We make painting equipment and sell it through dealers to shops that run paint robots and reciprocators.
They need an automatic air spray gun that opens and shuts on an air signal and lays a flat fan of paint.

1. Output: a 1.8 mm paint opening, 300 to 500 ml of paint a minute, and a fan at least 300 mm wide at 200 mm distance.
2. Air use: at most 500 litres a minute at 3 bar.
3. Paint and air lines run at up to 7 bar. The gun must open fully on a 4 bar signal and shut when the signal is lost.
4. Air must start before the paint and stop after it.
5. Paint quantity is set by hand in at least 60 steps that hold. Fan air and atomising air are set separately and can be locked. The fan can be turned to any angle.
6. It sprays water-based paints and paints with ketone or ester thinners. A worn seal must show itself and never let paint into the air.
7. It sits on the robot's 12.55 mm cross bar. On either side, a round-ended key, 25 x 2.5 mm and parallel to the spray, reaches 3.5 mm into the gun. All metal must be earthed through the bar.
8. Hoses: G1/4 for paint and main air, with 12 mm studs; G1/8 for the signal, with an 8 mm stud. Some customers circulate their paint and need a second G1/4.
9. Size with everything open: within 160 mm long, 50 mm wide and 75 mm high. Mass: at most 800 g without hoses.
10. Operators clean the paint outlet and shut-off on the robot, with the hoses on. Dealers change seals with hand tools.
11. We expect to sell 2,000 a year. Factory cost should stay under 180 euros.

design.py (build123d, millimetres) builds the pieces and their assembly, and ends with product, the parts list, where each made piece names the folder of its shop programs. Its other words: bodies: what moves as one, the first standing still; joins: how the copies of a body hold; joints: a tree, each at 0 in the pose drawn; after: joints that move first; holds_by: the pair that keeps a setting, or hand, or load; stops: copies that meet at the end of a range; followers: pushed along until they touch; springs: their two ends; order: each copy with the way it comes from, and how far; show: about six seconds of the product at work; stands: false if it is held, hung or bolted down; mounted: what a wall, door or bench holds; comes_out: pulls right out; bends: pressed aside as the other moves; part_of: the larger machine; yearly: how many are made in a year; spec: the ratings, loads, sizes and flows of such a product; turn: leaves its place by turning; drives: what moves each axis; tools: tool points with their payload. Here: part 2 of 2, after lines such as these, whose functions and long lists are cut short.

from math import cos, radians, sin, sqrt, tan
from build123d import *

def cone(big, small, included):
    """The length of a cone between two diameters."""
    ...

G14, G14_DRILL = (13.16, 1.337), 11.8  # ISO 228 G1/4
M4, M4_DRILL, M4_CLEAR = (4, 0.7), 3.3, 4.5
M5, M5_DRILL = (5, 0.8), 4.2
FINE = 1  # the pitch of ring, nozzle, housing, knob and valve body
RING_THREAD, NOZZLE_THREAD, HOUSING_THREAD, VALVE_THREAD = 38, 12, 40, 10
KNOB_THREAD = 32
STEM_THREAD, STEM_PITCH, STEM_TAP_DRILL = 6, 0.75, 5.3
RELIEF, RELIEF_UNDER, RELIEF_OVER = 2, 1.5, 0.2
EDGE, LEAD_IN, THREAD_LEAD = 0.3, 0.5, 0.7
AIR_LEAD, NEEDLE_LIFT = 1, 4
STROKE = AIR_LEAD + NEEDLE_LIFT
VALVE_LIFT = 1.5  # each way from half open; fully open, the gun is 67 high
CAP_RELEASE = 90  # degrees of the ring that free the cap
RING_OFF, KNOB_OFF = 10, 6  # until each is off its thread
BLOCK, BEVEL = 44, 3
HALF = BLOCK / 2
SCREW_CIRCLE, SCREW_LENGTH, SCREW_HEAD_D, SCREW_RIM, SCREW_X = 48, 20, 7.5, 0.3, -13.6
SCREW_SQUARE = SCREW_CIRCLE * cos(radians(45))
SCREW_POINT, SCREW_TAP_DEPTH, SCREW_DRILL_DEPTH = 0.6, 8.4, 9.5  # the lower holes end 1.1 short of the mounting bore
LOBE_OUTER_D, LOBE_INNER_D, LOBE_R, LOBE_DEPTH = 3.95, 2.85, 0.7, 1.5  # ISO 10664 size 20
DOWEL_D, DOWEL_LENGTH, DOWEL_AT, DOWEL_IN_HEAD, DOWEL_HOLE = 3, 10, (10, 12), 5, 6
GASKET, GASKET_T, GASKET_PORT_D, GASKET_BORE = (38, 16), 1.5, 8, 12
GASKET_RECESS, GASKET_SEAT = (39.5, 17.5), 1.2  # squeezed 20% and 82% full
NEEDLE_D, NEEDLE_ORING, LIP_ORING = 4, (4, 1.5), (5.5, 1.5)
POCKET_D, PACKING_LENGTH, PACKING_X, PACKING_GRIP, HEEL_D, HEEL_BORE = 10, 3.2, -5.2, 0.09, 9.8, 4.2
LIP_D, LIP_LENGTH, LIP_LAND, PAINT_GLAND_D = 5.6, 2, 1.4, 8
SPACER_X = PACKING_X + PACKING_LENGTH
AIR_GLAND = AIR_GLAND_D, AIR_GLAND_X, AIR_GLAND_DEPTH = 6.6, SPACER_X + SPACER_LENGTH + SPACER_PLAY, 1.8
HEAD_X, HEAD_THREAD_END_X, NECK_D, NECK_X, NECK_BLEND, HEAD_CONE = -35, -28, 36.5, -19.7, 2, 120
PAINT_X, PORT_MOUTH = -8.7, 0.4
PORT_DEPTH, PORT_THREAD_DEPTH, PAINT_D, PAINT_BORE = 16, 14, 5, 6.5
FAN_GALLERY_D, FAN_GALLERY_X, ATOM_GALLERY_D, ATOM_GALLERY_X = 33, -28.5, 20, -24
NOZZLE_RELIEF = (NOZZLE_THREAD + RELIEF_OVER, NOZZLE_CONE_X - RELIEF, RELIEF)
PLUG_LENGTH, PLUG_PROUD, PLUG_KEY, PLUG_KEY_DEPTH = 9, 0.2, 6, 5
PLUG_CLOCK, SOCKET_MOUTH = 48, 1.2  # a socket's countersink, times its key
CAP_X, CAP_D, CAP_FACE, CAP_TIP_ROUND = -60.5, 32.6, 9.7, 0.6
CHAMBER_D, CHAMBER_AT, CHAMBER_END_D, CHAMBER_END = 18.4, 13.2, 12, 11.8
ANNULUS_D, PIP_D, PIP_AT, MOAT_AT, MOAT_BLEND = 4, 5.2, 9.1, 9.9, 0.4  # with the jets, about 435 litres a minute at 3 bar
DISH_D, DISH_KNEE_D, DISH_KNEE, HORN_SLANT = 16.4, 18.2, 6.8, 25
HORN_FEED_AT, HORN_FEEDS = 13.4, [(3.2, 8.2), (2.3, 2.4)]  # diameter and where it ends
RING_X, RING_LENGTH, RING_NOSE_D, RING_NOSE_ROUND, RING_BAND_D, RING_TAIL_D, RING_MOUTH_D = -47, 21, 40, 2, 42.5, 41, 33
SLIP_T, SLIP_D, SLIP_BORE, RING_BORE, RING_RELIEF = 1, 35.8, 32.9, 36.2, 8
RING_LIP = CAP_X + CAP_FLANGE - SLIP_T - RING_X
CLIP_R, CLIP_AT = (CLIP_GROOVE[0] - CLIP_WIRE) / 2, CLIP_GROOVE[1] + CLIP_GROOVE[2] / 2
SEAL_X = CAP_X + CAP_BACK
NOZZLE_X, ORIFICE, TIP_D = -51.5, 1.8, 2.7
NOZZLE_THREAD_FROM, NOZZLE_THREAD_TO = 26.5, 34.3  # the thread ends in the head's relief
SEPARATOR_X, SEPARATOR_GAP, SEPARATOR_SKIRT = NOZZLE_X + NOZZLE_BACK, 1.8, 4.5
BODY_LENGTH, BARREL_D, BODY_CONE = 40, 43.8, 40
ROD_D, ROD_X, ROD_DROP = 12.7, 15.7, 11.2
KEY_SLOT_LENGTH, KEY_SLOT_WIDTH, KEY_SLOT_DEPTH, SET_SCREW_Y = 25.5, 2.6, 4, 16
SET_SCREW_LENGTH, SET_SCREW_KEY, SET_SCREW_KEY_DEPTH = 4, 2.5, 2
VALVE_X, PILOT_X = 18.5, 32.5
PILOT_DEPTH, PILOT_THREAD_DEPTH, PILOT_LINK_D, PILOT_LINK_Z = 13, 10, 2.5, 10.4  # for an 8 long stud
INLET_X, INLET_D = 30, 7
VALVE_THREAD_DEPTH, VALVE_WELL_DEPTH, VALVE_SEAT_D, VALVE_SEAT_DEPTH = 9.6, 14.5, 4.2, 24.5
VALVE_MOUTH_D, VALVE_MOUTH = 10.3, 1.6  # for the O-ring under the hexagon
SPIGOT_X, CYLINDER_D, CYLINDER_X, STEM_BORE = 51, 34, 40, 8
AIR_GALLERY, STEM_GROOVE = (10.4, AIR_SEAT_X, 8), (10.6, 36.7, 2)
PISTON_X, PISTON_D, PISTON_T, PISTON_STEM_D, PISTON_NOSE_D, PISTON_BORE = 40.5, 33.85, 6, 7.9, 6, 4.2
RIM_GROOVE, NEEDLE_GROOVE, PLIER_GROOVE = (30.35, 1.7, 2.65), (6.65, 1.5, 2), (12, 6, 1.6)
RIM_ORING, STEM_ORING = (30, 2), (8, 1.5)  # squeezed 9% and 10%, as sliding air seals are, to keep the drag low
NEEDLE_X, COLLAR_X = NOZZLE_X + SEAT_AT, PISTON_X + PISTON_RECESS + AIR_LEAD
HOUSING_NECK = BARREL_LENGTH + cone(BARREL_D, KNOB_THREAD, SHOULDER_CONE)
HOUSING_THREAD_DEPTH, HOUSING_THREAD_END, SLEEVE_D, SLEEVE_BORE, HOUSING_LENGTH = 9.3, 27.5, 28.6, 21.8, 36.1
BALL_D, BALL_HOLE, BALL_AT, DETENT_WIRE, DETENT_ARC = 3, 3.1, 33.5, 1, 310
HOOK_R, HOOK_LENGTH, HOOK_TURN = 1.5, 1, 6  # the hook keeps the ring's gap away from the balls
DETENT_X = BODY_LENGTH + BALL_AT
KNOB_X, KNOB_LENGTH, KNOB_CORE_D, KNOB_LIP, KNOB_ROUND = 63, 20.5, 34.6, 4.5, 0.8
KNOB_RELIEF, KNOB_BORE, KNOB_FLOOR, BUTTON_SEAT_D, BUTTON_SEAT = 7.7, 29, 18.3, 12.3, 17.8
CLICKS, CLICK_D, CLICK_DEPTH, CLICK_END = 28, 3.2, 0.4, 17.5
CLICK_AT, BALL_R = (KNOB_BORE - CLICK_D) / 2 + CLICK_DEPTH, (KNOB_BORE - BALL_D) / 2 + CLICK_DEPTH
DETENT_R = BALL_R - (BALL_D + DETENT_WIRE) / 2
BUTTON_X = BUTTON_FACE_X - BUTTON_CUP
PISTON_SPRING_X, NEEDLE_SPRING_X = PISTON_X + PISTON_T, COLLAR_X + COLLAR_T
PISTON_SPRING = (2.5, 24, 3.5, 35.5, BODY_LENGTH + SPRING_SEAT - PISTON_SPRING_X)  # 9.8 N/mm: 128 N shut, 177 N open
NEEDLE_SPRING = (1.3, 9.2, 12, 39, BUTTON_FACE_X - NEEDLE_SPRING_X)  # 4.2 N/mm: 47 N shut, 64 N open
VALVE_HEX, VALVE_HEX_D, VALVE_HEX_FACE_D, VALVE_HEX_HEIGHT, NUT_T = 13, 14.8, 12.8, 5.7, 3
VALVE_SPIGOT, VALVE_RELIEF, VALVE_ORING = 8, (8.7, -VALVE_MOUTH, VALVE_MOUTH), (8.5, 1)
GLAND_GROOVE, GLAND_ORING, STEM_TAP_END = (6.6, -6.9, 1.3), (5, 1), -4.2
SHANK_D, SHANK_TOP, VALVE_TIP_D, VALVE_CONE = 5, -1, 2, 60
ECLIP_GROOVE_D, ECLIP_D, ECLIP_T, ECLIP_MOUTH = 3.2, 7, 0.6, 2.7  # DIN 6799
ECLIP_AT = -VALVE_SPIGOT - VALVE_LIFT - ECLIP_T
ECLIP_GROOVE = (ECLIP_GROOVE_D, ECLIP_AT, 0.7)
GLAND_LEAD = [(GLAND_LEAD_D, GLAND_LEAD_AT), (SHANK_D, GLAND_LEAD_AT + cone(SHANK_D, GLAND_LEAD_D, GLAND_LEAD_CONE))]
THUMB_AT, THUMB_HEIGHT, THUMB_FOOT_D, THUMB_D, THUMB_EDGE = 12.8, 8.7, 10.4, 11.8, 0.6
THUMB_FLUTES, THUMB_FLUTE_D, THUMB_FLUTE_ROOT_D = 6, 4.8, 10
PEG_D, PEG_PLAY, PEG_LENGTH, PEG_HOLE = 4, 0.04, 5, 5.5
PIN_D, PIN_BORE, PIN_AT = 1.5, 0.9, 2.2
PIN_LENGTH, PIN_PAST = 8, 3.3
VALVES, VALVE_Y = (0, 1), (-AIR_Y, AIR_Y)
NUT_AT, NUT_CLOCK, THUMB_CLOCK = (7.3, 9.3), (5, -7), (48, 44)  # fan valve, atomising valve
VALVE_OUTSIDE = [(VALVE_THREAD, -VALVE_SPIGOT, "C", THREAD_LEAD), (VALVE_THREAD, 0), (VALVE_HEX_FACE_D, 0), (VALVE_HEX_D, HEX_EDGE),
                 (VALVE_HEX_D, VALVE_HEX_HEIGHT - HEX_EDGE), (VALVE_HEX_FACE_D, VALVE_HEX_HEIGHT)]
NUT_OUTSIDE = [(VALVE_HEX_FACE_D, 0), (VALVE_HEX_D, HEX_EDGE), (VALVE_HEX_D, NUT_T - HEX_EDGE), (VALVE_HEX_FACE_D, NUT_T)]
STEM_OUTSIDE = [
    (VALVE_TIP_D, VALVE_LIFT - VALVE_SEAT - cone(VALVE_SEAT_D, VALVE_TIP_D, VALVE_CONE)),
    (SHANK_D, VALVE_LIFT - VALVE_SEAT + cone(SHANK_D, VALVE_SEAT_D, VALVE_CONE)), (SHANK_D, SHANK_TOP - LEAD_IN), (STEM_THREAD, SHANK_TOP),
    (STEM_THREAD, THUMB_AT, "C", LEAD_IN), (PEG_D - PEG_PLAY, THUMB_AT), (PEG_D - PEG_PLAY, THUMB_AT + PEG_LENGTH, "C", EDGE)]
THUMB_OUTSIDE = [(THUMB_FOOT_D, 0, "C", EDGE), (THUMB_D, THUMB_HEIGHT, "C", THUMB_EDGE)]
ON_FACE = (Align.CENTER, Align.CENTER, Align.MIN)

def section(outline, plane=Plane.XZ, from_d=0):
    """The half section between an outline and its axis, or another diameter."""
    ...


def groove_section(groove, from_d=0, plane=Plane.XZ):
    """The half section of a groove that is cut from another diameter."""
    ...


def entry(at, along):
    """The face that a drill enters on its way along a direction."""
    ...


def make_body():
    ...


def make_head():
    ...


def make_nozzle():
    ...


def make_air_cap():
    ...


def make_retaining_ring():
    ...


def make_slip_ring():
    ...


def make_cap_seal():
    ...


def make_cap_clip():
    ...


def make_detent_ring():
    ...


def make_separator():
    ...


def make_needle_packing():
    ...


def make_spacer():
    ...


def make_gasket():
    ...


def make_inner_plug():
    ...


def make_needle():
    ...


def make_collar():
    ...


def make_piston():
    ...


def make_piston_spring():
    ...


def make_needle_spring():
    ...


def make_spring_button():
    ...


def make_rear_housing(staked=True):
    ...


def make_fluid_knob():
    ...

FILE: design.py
def make_valve_body():
    with BuildPart() as body:
        revolve(section(VALVE_OUTSIDE))
        with BuildSketch():
            RegularPolygon(VALVE_HEX / 2, 6, major_radius=False)
        extrude(amount=VALVE_SPIGOT, both=True, mode=Mode.INTERSECT)
        revolve(groove_section(VALVE_RELIEF, VALVE_THREAD), mode=Mode.SUBTRACT)
        revolve(groove_section(GLAND_GROOVE), mode=Mode.SUBTRACT)
        with Locations(entry((0, 0, -VALVE_SPIGOT), (0, 0, 1))):
            CounterSinkHole(STEM_TAP_DRILL / 2, (STEM_TAP_DRILL + PORT_MOUTH) / 2, counter_sink_angle=90)
        with Locations((0, 0, VALVE_HEX_HEIGHT)):
            CounterSinkHole(STEM_THREAD / 2, (STEM_THREAD + PORT_MOUTH) / 2, VALVE_HEX_HEIGHT - STEM_TAP_END, 90)
    return body.part


def make_lock_nut():
    with BuildPart() as nut:
        revolve(section(NUT_OUTSIDE))
        with BuildSketch():
            RegularPolygon(VALVE_HEX / 2, 6, major_radius=False)
        extrude(amount=NUT_T, mode=Mode.INTERSECT)
        with Locations(Plane.XY.offset(NUT_T), entry((0, 0, 0), (0, 0, 1))):
            CounterSinkHole(STEM_THREAD / 2, (STEM_THREAD + PORT_MOUTH) / 2, counter_sink_angle=90)
    return nut.part


def make_valve_stem():
    with BuildPart() as stem:
        revolve(section(STEM_OUTSIDE))
        revolve(groove_section(ECLIP_GROOVE, STEM_THREAD), mode=Mode.SUBTRACT)
        revolve(section(GLAND_LEAD, from_d=STEM_THREAD), mode=Mode.SUBTRACT)
        with Locations(entry((0, 0, THUMB_AT + PIN_AT), (-1, 0, 0))):
            Hole(PIN_D / 2)
    return stem.part


def make_valve_knob():
    with BuildPart() as knob:
        revolve(section(THUMB_OUTSIDE))
        with PolarLocations((THUMB_FLUTE_ROOT_D + THUMB_FLUTE_D) / 2, THUMB_FLUTES, 180 / THUMB_FLUTES):
            Hole(THUMB_FLUTE_D / 2)
        with Locations(entry((0, 0, 0), (0, 0, 1))):
            CounterSinkHole(PEG_D / 2, PEG_D / 2 + EDGE, PEG_HOLE, 90)
        with Locations(entry((THUMB_D / 2, 0, PIN_AT), (-1, 0, 0))):
            Hole(PIN_D / 2, THUMB_D / 2 + PIN_PAST)
    return knob.part


def make_head_screw():
    """Countersunk, with a size 20 six-lobe drive."""
    with BuildPart() as screw:
        revolve(section([(M4[0], -SCREW_LENGTH, "C", SCREW_POINT), (M4[0], -SCREW_RIM - cone(SCREW_HEAD_D, M4[0], 90)), (SCREW_HEAD_D, -SCREW_RIM), (SCREW_HEAD_D, 0)]))
        with BuildSketch():
            Circle(LOBE_OUTER_D / 2)
            with PolarLocations(LOBE_INNER_D / 2 + LOBE_R, 6):
                Circle(LOBE_R, mode=Mode.SUBTRACT)
        extrude(amount=-LOBE_DEPTH, mode=Mode.SUBTRACT)
    return screw.part


def socket_screw(d, length, edge, key, key_depth):
    with BuildPart() as screw:
        revolve(section([(d, -length, "C", edge), (d, 0, "C", edge)]))
        with BuildSketch():
            RegularPolygon(key / 2, 6, major_radius=False)
        extrude(amount=-key_depth, mode=Mode.SUBTRACT)
        CounterSinkHole(key / 4, SOCKET_MOUTH * key / 2, key_depth, 100)
    return screw.part


def make_top_plug():
    return socket_screw(G14[0], PLUG_LENGTH, THREAD_LEAD, PLUG_KEY, PLUG_KEY_DEPTH)


def make_set_screw():
    return socket_screw(M5[0], SET_SCREW_LENGTH, LEAD_IN, SET_SCREW_KEY, SET_SCREW_KEY_DEPTH)


def make_dowel():
    with BuildPart() as dowel:
        revolve(section([(DOWEL_D, 0, "C", EDGE), (DOWEL_D, DOWEL_LENGTH, "C", EDGE)]))
    return dowel.part


def make_knob_pin():
    # A slit pin, 0.2 to 0.3 larger when free, drawn closed up as it sits
    with BuildPart() as pin:
        Cylinder(PIN_D / 2, PIN_LENGTH, align=ON_FACE)
        Hole(PIN_BORE / 2)
    return pin.part


def make_stem_clip():
    with BuildPart() as clip:
        with BuildSketch():
            Circle(ECLIP_D / 2)
            Circle(ECLIP_GROOVE_D / 2, mode=Mode.SUBTRACT)
            Rectangle(ECLIP_D, ECLIP_MOUTH, align=(Align.MIN, Align.CENTER), mode=Mode.SUBTRACT)
        extrude(amount=ECLIP_T)
    return clip.part


def make_detent_ball():
    with BuildPart() as ball:
        Sphere(BALL_D / 2)
    return ball.part


def make_o_ring(bore, cord):
    with BuildPart() as ring:
        Torus((bore + cord) / 2, cord / 2)
    return ring.part


def point(x, y=0, z=0):
    """A point of the gun, measured from the needle's axis."""
    return [x, y, HALF + z]


def on_axis(x, turn=0, y=0, z=0):
    """Lays a round piece along the needle, its own Z toward the knob."""
    return Location(Plane(point(x, y, z), x_dir=(0, 1, 0), z_dir=(1, 0, 0))) * Rot(0, 0, turn)


def on_valve(k, height=0, turn=0):
    return Location(point(VALVE_X, VALVE_Y[k], HALF + height), (0, 0, turn))


def middle(groove):
    return groove[1] + groove[2] / 2


if __name__ == "__main__":
    about_face = Rot(0, 180, 0)
    needle_ring, screw, set_screw, ball = make_o_ring(*NEEDLE_ORING), make_head_screw(), make_set_screw(), make_detent_ball()
    valve_body, valve_packing, valve_stem, valve_knob = make_valve_body(), make_o_ring(*GLAND_ORING), make_valve_stem(), make_valve_knob()
    lock_nut, knob_pin, stem_clip, valve_ring = make_lock_nut(), make_knob_pin(), make_stem_clip(), make_o_ring(*VALVE_ORING)
    assembly = Compound(children=[
        Location(point(0)) * make_body(),  # Body-1
        Location(point(0)) * make_head(),  # Head-1
        on_axis(GASKET_SEAT - GASKET_T) * make_gasket(),  # Gasket-1
        on_axis(-DOWEL_IN_HEAD, 0, *DOWEL_AT) * make_dowel(),  # Dowel-1
        *[on_axis(SCREW_X, 0, y * SCREW_SQUARE / 2, z * SCREW_SQUARE / 2) * about_face * screw for y in (-1, 1) for z in (-1, 1)],  # Head screw
        on_axis(PACKING_X) * make_needle_packing(),  # Needle packing-1
        on_axis(PACKING_X + LIP_LENGTH / 2) * make_o_ring(*LIP_ORING),  # Lip O-ring-1
        on_axis(SPACER_X) * make_spacer(),  # Spacer-1
        Location(point(PAINT_X, 0, HALF - PORT_DEPTH)) * make_inner_plug(),  # Inner plug-1
        Location(point(PAINT_X, 0, HALF + PLUG_PROUD), (0, 0, PLUG_CLOCK)) * make_top_plug(),  # Top plug-1
        on_axis(SEPARATOR_X) * make_separator(),  # Separator-1
        on_axis(NOZZLE_X) * make_nozzle(),  # Nozzle-1
        on_axis(CAP_X) * make_air_cap(),  # Air cap-1
        on_axis(SEAL_X) * make_cap_seal(),  # Cap seal-1
        on_axis(RING_X) * make_retaining_ring(),  # Retaining ring-1
        on_axis(RING_X + RING_LIP) * make_slip_ring(),  # Slip ring-1
        on_axis(RING_X + CLIP_AT) * make_cap_clip(),  # Cap clip-1
        on_axis(PISTON_X) * make_piston(),  # Piston-1
        on_axis(PISTON_X + middle(RIM_GROOVE)) * make_o_ring(*RIM_ORING),  # Rim O-ring-1
        on_axis(middle(STEM_GROOVE)) * make_o_ring(*STEM_ORING),  # Stem O-ring-1
        on_axis(PISTON_X + middle(NEEDLE_GROOVE)) * needle_ring,  # Needle O-ring-1
        on_axis(middle(AIR_GLAND)) * needle_ring,  # Needle O-ring-2
        on_axis(PISTON_SPRING_X) * make_piston_spring(),  # Piston spring-1
        on_axis(NEEDLE_X) * make_needle(),  # Needle-1
        on_axis(COLLAR_X) * make_collar(),  # Collar-1
        on_axis(NEEDLE_SPRING_X) * make_needle_spring(),  # Needle spring-1
        on_axis(BUTTON_X) * make_spring_button(),  # Spring button-1
        on_axis(BODY_LENGTH) * make_rear_housing(),  # Rear housing-1
        on_axis(DETENT_X, HOOK_TURN - 90) * make_detent_ring(),  # Detent ring-1
        *[Location(point(DETENT_X, side * BALL_R)) * ball for side in (-1, 1)],  # Detent ball
        on_axis(KNOB_X) * make_fluid_knob(),  # Fluid knob-1
        *[on_valve(k) * valve_body for k in VALVES],  # Valve body
        *[on_valve(k, middle(GLAND_GROOVE)) * valve_packing for k in VALVES],  # Valve packing
        *[on_valve(k, middle(VALVE_RELIEF)) * valve_ring for k in VALVES],  # Valve O-ring
        *[on_valve(k, 0, THUMB_CLOCK[k]) * valve_stem for k in VALVES],  # Valve stem
        *[on_valve(k, ECLIP_AT) * stem_clip for k in VALVES],  # Stem clip
        *[on_valve(k, NUT_AT[k], NUT_CLOCK[k]) * lock_nut for k in VALVES],  # Lock nut
        *[on_valve(k, THUMB_AT, THUMB_CLOCK[k]) * valve_knob for k in VALVES],  # Valve knob
        *[on_valve(k, THUMB_AT + PIN_AT, THUMB_CLOCK[k]) * Location((-PIN_PAST, 0, 0), (0, 90, 0)) * knob_pin for k in VALVES],  # Knob pin
        *[Location(point(ROD_X, side * SET_SCREW_Y, -ROD_DROP - ROD_D / 2 - SET_SCREW_LENGTH)) * about_face * set_screw for side in (-1, 1)],  # Set screw
    ])


def made(name, material, finish, *threads, **more):
    return {name: {"folder": name.lower().replace(" ", "_"), "material": material, "finish": finish, **({"threads": list(threads)} if threads else {}), **more}}


def thread(male, d, pitch, start, end, way=(0, 0, 1), at=(0, 0, 0)):
    return {"male": male, "d": d, "pitch": pitch, "from": Vector(at) + Vector(way) * start, "to": Vector(at) + Vector(way) * end}


def put(copies, way, travel, **more):
    return {"put": copies.split(", "), "from": way, "travel": travel, **more}


def turns(travel, pitch):
    return 360 * travel / pitch


FRONT, REAR, UP, DOWN = [-1, 0, 0], [1, 0, 0], [0, 0, 1], [0, 0, -1]
STAINLESS, ALUMINIUM, BRASS = "stainless steel 303", "aluminium 6061-T6", "brass C360"
ACETAL, SPRING_WIRE, A2 = "acetal (POM)", "stainless spring steel 301", "stainless steel 304"
AIR_RUBBER, PAINT_RUBBER = "rubber FEPM", "rubber FFKM"
SATIN_NICKEL = "#96938b satin nickel"
PILOT_FORCE, PILOT_PEAK = 343, 601
VALVE_NAMES = ("fan", "atomising")
VALVE_TURN, KNOB_TURN = turns(VALVE_LIFT, STEM_PITCH), turns(NEEDLE_LIFT, FINE)
PAINT_INLET, AIR_INLET = point(PAINT_X, 0, 2 - HALF), point(INLET_X, 0, 2 - HALF)
HORN_OUTLET, ANNULUS_OUTLET = point(CAP_X + DISH_KNEE / 2, HORN_FEED_AT), point(CAP_X + CHAMBER_END, PIP_D / 2 + 1)

product = {
    "name": "Automatic paint spray gun",
    "yearly": 2000,
    "pieces": {
        **made("Body", ALUMINIUM, "#2e2c2b anodised aluminium",
               thread(True, HOUSING_THREAD, FINE, BODY_LENGTH + RELIEF, SPIGOT_X, REAR),
               *[thread(False, VALVE_THREAD, FINE, VALVE_MOUTH, VALVE_THREAD_DEPTH, DOWN, (VALVE_X, y, HALF)) for y in VALVE_Y]),
        **made("Head", STAINLESS, "stainless steel", thread(True, RING_THREAD, FINE, HEAD_X, HEAD_THREAD_END_X, REAR),
               thread(False, NOZZLE_THREAD, FINE, ATOM_GALLERY_X, NOZZLE_RELIEF[1], REAR)),
        **made("Nozzle", STAINLESS, "stainless steel", thread(True, NOZZLE_THREAD, FINE, NOZZLE_THREAD_FROM, NOZZLE_THREAD_TO + EDGE)),
        **made("Air cap", BRASS, "#9a9388 nickel"),
        **made("Retaining ring", ALUMINIUM, "chrome", thread(False, RING_THREAD, FINE, RING_RELIEF + RELIEF, RING_LENGTH)),
        **made("Slip ring", ACETAL, "black plastic"),
        **made("Cap seal", "HDPE", "white plastic", flexible=True),
        **made("Cap clip", SPRING_WIRE, "stainless steel", flexible=True),
        **made("Separator", "HDPE", "white plastic", flexible=True),
        **made("Needle packing", "PTFE", "white plastic"),
        **made("Spacer", ACETAL, "white plastic"),
        **made("Gasket", "rubber FKM", "black rubber"),  # it seals air only
        **made("Inner plug", ACETAL, "white plastic"),
        **made("Needle", STAINLESS, "stainless steel"),
        **made("Collar", STAINLESS, "stainless steel"),
        **made("Piston", ACETAL, "white plastic"),
        **made("Piston spring", A2, "stainless steel"),
        **made("Needle spring", A2, "stainless steel"),
        **made("Spring button", BRASS, SATIN_NICKEL),  # it earths the needle through its spring
        **made("Rear housing", ALUMINIUM, "anodised aluminium", thread(False, HOUSING_THREAD, FINE, 0, HOUSING_THREAD_DEPTH),
               thread(True, KNOB_THREAD, FINE, HOUSING_NECK + RELIEF, HOUSING_THREAD_END), set=True),
        **made("Detent ring", SPRING_WIRE, "stainless steel", flexible=True),
        **made("Fluid knob", ALUMINIUM, "#aaa298 nickel", thread(False, KNOB_THREAD, FINE, 0, KNOB_RELIEF)),
        **made("Valve body", BRASS, SATIN_NICKEL, thread(True, VALVE_THREAD, FINE, -VALVE_SPIGOT, VALVE_RELIEF[1]),
               thread(False, STEM_THREAD, STEM_PITCH, STEM_TAP_END, VALVE_HEX_HEIGHT)),
        **made("Valve stem", STAINLESS, "stainless steel", thread(True, STEM_THREAD, STEM_PITCH, SHANK_TOP - LEAD_IN, THUMB_AT)),
        **made("Valve knob", BRASS, SATIN_NICKEL),

        **made("Lock nut", BRASS, SATIN_NICKEL, thread(False, STEM_THREAD, STEM_PITCH, 0, NUT_T)),
        "Head screw": {"bought": "countersunk six-lobe screw DIN 965 M4x20 T20, stainless A2", "material": A2, "finish": "stainless steel",
                       "threads": [thread(True, *M4, SCREW_RIM + cone(SCREW_HEAD_D, M4[0], 90), SCREW_LENGTH, DOWN)]},
        "Top plug": {"bought": "hexagon socket pipe plug G1/4, stainless A2", "material": A2, "finish": "polished stainless steel",
                     "threads": [thread(True, *G14, 0, PLUG_LENGTH, DOWN)]},
        "Set screw": {"bought": "ISO4026 M5x4", "material": A2, "finish": "stainless steel"},
        "Dowel": {"bought": "ISO2338 3x10", "material": A2, "finish": "stainless steel"},
        "Knob pin": {"bought": "spring pin ISO 8752 1.5x8, stainless", "material": A2, "finish": "stainless steel"},
        "Stem clip": {"bought": "DIN6799 3.2", "material": A2, "finish": "stainless steel"},
        "Detent ball": {"bought": "BALL 3", "material": "stainless steel 420", "finish": "stainless steel"},
        "Rim O-ring": {"bought": "ORING 30x2", "material": AIR_RUBBER},  # the O-rings are greased, and drawn unsqueezed
        "Stem O-ring": {"bought": "ORING 8x1.5", "material": AIR_RUBBER},
        "Needle O-ring": {"bought": "ORING 4x1.5", "material": AIR_RUBBER},
        "Lip O-ring": {"bought": "O-ring 5.5x1.5, FFKM 75 Shore A", "material": PAINT_RUBBER, "finish": "black rubber"},
        "Valve packing": {"bought": "ORING 5x1", "material": AIR_RUBBER},
        "Valve O-ring": {"bought": "ORING 8.5x1", "material": AIR_RUBBER},
    },
    "bodies": {
        "gun": ["Body-1"],
        "piston": ["Piston-1", "Rim O-ring-1", "Needle O-ring-1"],
        "needle": ["Needle-1", "Collar-1"],
        "knob": ["Fluid knob-1", "Spring button-1"],  # only the needle spring keeps the button in its seat, and it may slip there
        "ring": ["Retaining ring-1", "Cap clip-1"],
        "cap": ["Air cap-1", "Slip ring-1", "Cap seal-1"],
        **{f"ball {n}": [f"Detent ball-{n}"] for n in (1, 2)},
        **{f"{name} stem": [f"{piece}-{n}" for piece in ("Valve stem", "Valve knob", "Knob pin", "Stem clip")] for n, name in enumerate(VALVE_NAMES, 1)},
        **{f"{name} nut": [f"Lock nut-{n}"] for n, name in enumerate(VALVE_NAMES, 1)},
    },
    "joins": [
        ["Collar-1", "Needle-1", "press"], ["Dowel-1", "Head-1", "press"],
        ["Cap clip-1", "Retaining ring-1", "snap"], ["Detent ring-1", "Rear housing-1", "snap"],
        ["Separator-1", "Nozzle-1", "press"], ["Cap seal-1", "Air cap-1", "press"],
        ["Top plug-1", "Head-1", "glue"],  # medium-strength thread sealant, which a key undoes
        *[[f"Knob pin-{n}", f"{piece}-{n}", "press"] for n in (1, 2) for piece in ("Valve knob", "Valve stem")],
    ],
    "joints": [
        {"name": "piston", "type": "slide", "on": "gun", "moves": "piston", "at": point(PISTON_X), "axis": REAR, "range": [0, STROKE]},
        {"name": "needle", "type": "slide", "on": "gun", "moves": "needle", "at": point(0), "axis": REAR, "range": [0, NEEDLE_LIFT]},
        {"name": "fluid knob", "type": "screw", "on": "gun", "moves": "knob", "at": point(KNOB_X), "axis": REAR, "pitch": FINE,
         "range": [-KNOB_TURN, turns(KNOB_OFF, FINE)], "comes_out": True, "holds_by": ["Detent ball-1", "Fluid knob-1"]},
        *[{"name": f"detent {n}", "type": "slide", "on": "gun", "moves": f"ball {n}", "at": point(DETENT_X, side * BALL_R), "axis": [0, -side, 0],
           "range": [0, CLICK_DEPTH]} for n, side in ((1, -1), (2, 1))],
        {"name": "retaining ring", "type": "screw", "on": "gun", "moves": "ring", "at": point(HEAD_X), "axis": FRONT, "pitch": FINE,
         "range": [0, turns(RING_OFF, FINE)], "comes_out": True},
        {"name": "air cap", "type": "hinge", "on": "ring", "moves": "cap", "at": point(SEAL_X), "axis": REAR,
         "after": {"retaining ring": CAP_RELEASE}, "holds_by": ["Retaining ring-1", "Slip ring-1"]},
        # The packing holds a valve only until its lock nut is run down
        *[{"name": f"{name} valve", "type": "screw", "on": "gun", "moves": f"{name} stem", "at": point(VALVE_X, VALVE_Y[k], HALF), "axis": UP, "pitch": STEM_PITCH,
           "range": [-VALVE_TURN, VALVE_TURN], "holds_by": [f"Valve packing-{k + 1}", f"Valve stem-{k + 1}"]} for k, name in enumerate(VALVE_NAMES)],
        # A nut locks at any setting; its range is that on a fully open valve
        *[{"name": f"{name} lock", "type": "screw", "on": f"{name} stem", "moves": f"{name} nut", "at": point(VALVE_X, VALVE_Y[k], HALF + NUT_AT[k]), "axis": UP,
           "pitch": STEM_PITCH, "range": [turns(VALVE_HEX_HEIGHT - VALVE_LIFT - NUT_AT[k], STEM_PITCH), turns(THUMB_AT - NUT_T - NUT_AT[k], STEM_PITCH)],
           "after": {f"{name} valve": VALVE_TURN}} for k, name in enumerate(VALVE_NAMES)],
    ],
    "stops": [
        {"joint": "piston", "at": 0, "between": ["Piston-1", "Body-1"]},
        {"joint": "piston", "at": STROKE, "between": ["Piston-1", "Rear housing-1"]},
        {"joint": "needle", "at": 0, "between": ["Needle-1", "Nozzle-1"]},
        {"joint": "needle", "at": NEEDLE_LIFT, "between": ["Collar-1", "Spring button-1"]},
        {"joint": "fluid knob", "at": -KNOB_TURN, "between": ["Spring button-1", "Collar-1"]},
        *[{"joint": f"{name} valve", "at": -VALVE_TURN, "between": [f"Valve stem-{n}", "Body-1"]} for n, name in enumerate(VALVE_NAMES, 1)],
        *[{"joint": f"{name} valve", "at": VALVE_TURN, "between": [f"Stem clip-{n}", f"Valve body-{n}"]} for n, name in enumerate(VALVE_NAMES, 1)],
    ],
    # Pilot air on 859 mm2 of piston gives 343 N at 4 bar and 601 N at 7; at full stroke the springs ask 241 N and the greased seals 52.
    # Against 7 bar of cap air on the stem (25 N), 103 N of spring shut the piston; its seals drag 32 N greased and about 82 N dry.
    # Against 7 bar of paint (9 N) and 20 N of packing and O-ring, 18 N of the needle's spring are left on the seat.
    "drives": [{"joint": "piston", "by": ["Body-1", "Piston-1"], "rated": PILOT_FORCE, "peak": PILOT_PEAK, "speed": 100}],
    "tools": [{"on": "Nozzle-1", "at": point(NOZZLE_X), "payload_kg": 0}],
    "followers": [
        {"joint": "needle", "between": ["Collar-1", "Piston-1"], "toward": -1},
        *[{"joint": f"detent {n}", "between": [f"Detent ball-{n}", "Fluid knob-1"], "toward": -1} for n in (1, 2)],
    ],
    "bends": [["Detent ring-1", f"Detent ball-{n}"] for n in (1, 2)],
    "springs": [
        {"copy": "Piston spring-1", "from": ["piston", point(PISTON_SPRING_X)], "to": ["gun", point(PISTON_SPRING_X + PISTON_SPRING[-1])]},
        {"copy": "Needle spring-1", "from": ["needle", point(NEEDLE_SPRING_X)], "to": ["knob", point(NEEDLE_SPRING_X + NEEDLE_SPRING[-1])]},
        {"copy": "Detent ring-1", "from": ["ball 1", point(DETENT_X, -DETENT_R)], "to": ["ball 2", point(DETENT_X, DETENT_R)]},
    ],
    # There are no electrics: paint, cap air and pilot air come from the booth's hoses, each at 7 bar at most.
    "order": [
        {"put": ["Body-1"]},
        put("Needle O-ring-2", FRONT, 20), put("Spacer-1", FRONT, 20), put("Gasket-1", FRONT, 15),
        {"group": "packing", "steps": [{"put": ["Needle packing-1"]}, put("Lip O-ring-1", FRONT, 10)]},
        {"group": "head", "steps": [{"put": ["Head-1"]}, put("@packing", REAR, 15), put("Dowel-1", REAR, 15), put("Inner plug-1", UP, 25), put("Top plug-1", UP, 20)]},
        put("@head", FRONT, 25),
        put("Head screw-1, Head screw-2, Head screw-3, Head screw-4", FRONT, 50),
        put("Stem O-ring-1", REAR, 25),
        {"group": "piston", "steps": [{"put": ["Piston-1"]}, put("Rim O-ring-1", REAR, 15), put("Needle O-ring-1", REAR, 15)]},
        put("@piston", REAR, 35), put("Piston spring-1", REAR, 20),
        # One ball lies in the lower punch of the staking tool, the housing goes over it, and one stroke closes both pockets
        {"group": "housing", "steps": [
            {"put": ["Detent ball-1"]}, put("Rear housing-1", [0, 1, 0], 15),
            {"put": ["Detent ring-1"], "turn": {"at": point(DETENT_X, 0, -SLEEVE_BORE / 2), "axis": [0, 1, 0], "angle": 40}, "path": [[3, 0, 3], [15, 0, 0]]},  # hook first
            put("Detent ball-2", [0, 1, 0], 15)]},
        put("@housing", REAR, 40),
        {"group": "nozzle", "steps": [{"put": ["Nozzle-1"]}, put("Separator-1", REAR, 30)]},
        put("@nozzle", FRONT, 35),
        {"group": "needle", "steps": [{"put": ["Needle-1"]}, put("Collar-1", REAR, 15)]},
        put("@needle", REAR, 140), put("Needle spring-1", REAR, 35), put("Spring button-1", REAR, 20),
        put("Fluid knob-1", REAR, 30),
        *[step for n, name in enumerate(VALVE_NAMES, 1) for step in (
            {"group": f"{name} valve", "steps": [
                {"put": [f"Valve body-{n}"]}, put(f"Valve packing-{n}", DOWN, 10), put(f"Valve O-ring-{n}", DOWN, 12), put(f"Valve stem-{n}", UP, 30),
                put(f"Stem clip-{n}", FRONT, 12), put(f"Lock nut-{n}", UP, 15), put(f"Valve knob-{n}", UP, 12),
                put(f"Knob pin-{n}", [cos(radians(THUMB_CLOCK[n - 1])), sin(radians(THUMB_CLOCK[n - 1])), 0], 15)]},
            put(f"@{name} valve", UP, 30))],
        {"group": "cap", "steps": [{"put": ["Retaining ring-1"]}, put("Slip ring-1", REAR, 25), put("Air cap-1", REAR, 40), put("Cap clip-1", REAR, 25), put("Cap seal-1", REAR, 25)]},
        put("@cap", FRONT, 35),
        put("Set screw-1, Set screw-2", DOWN, 20),
    ],
    "show": [
        {"move": {"piston": STROKE}, "seconds": 0.6},
        {"move": {"piston": 0}, "seconds": 0.6},
        {"move": {"retaining ring": CAP_RELEASE, "air cap": CAP_RELEASE}, "seconds": 0.5},
        {"move": {"air cap": CAP_RELEASE + 90}, "seconds": 0.9},
        {"move": {"retaining ring": 0, "air cap": 90}, "seconds": 0.5},
        {"move": {"fan valve": VALVE_TURN, "atomising valve": -VALVE_TURN / 2}, "seconds": 1.2},
        {"move": {"fluid knob": -KNOB_TURN / 2}, "seconds": 1.2},
        {"move": {"piston": AIR_LEAD + NEEDLE_LIFT / 2}, "seconds": 0.5},
        {"move": {"piston": 0}, "seconds": 0.5},
    ],
    "spec": {
        "size": [KNOB_X + KNOB_LENGTH - CAP_X, BLOCK, BLOCK + THUMB_AT + THUMB_HEIGHT],
        "grams": 670,
        "mates": [["Head-1", "G1/4"], ["Body-1", "G1/4"], ["Body-1", "G1/8"]],
        "loads": [{"in": "Head-1", "bar": 7}, {"in": "Body-1", "bar": 7}, {"in": "Nozzle-1", "bar": 7}, {"in": "Air cap-1", "bar": 7}],
        "work": [{"drive": "piston", "by": "fluid", "out": "needle", "travel": NEEDLE_LIFT, "newtons": 64, "rated": PILOT_FORCE}],
        "flows": [
            {"of": "paint", "bar": 7, "in": PAINT_INLET, "out": point(NOZZLE_X + EDGE, ORIFICE / 3), "open": {"piston": STROKE}, "shut": {"piston": AIR_LEAD}, "bore": 1},
            {"of": "air", "bar": 7, "in": point(PILOT_X, 0, HALF - 2), "out": point(CYLINDER_X + EDGE, 0, -PILOT_LINK_Z), "open": {"piston": STROKE}},
            {"of": "air", "bar": 7, "in": AIR_INLET, "out": HORN_OUTLET, "open": {"piston": AIR_LEAD}, "shut": {"piston": 0}},
            {"of": "air", "bar": 7, "in": AIR_INLET, "out": HORN_OUTLET, "open": {"piston": STROKE}, "shut": {"piston": STROKE, "fan valve": -VALVE_TURN}},
            {"of": "air", "bar": 7, "in": AIR_INLET, "out": ANNULUS_OUTLET, "open": {"piston": STROKE}, "shut": {"piston": STROKE, "atomising valve": -VALVE_TURN}},
        ],
    },
    "stands": False,
    "mounted": ["Body-1"],  # by the set screws, on a bar that belongs to the robot
    "part_of": "paint robot",
}
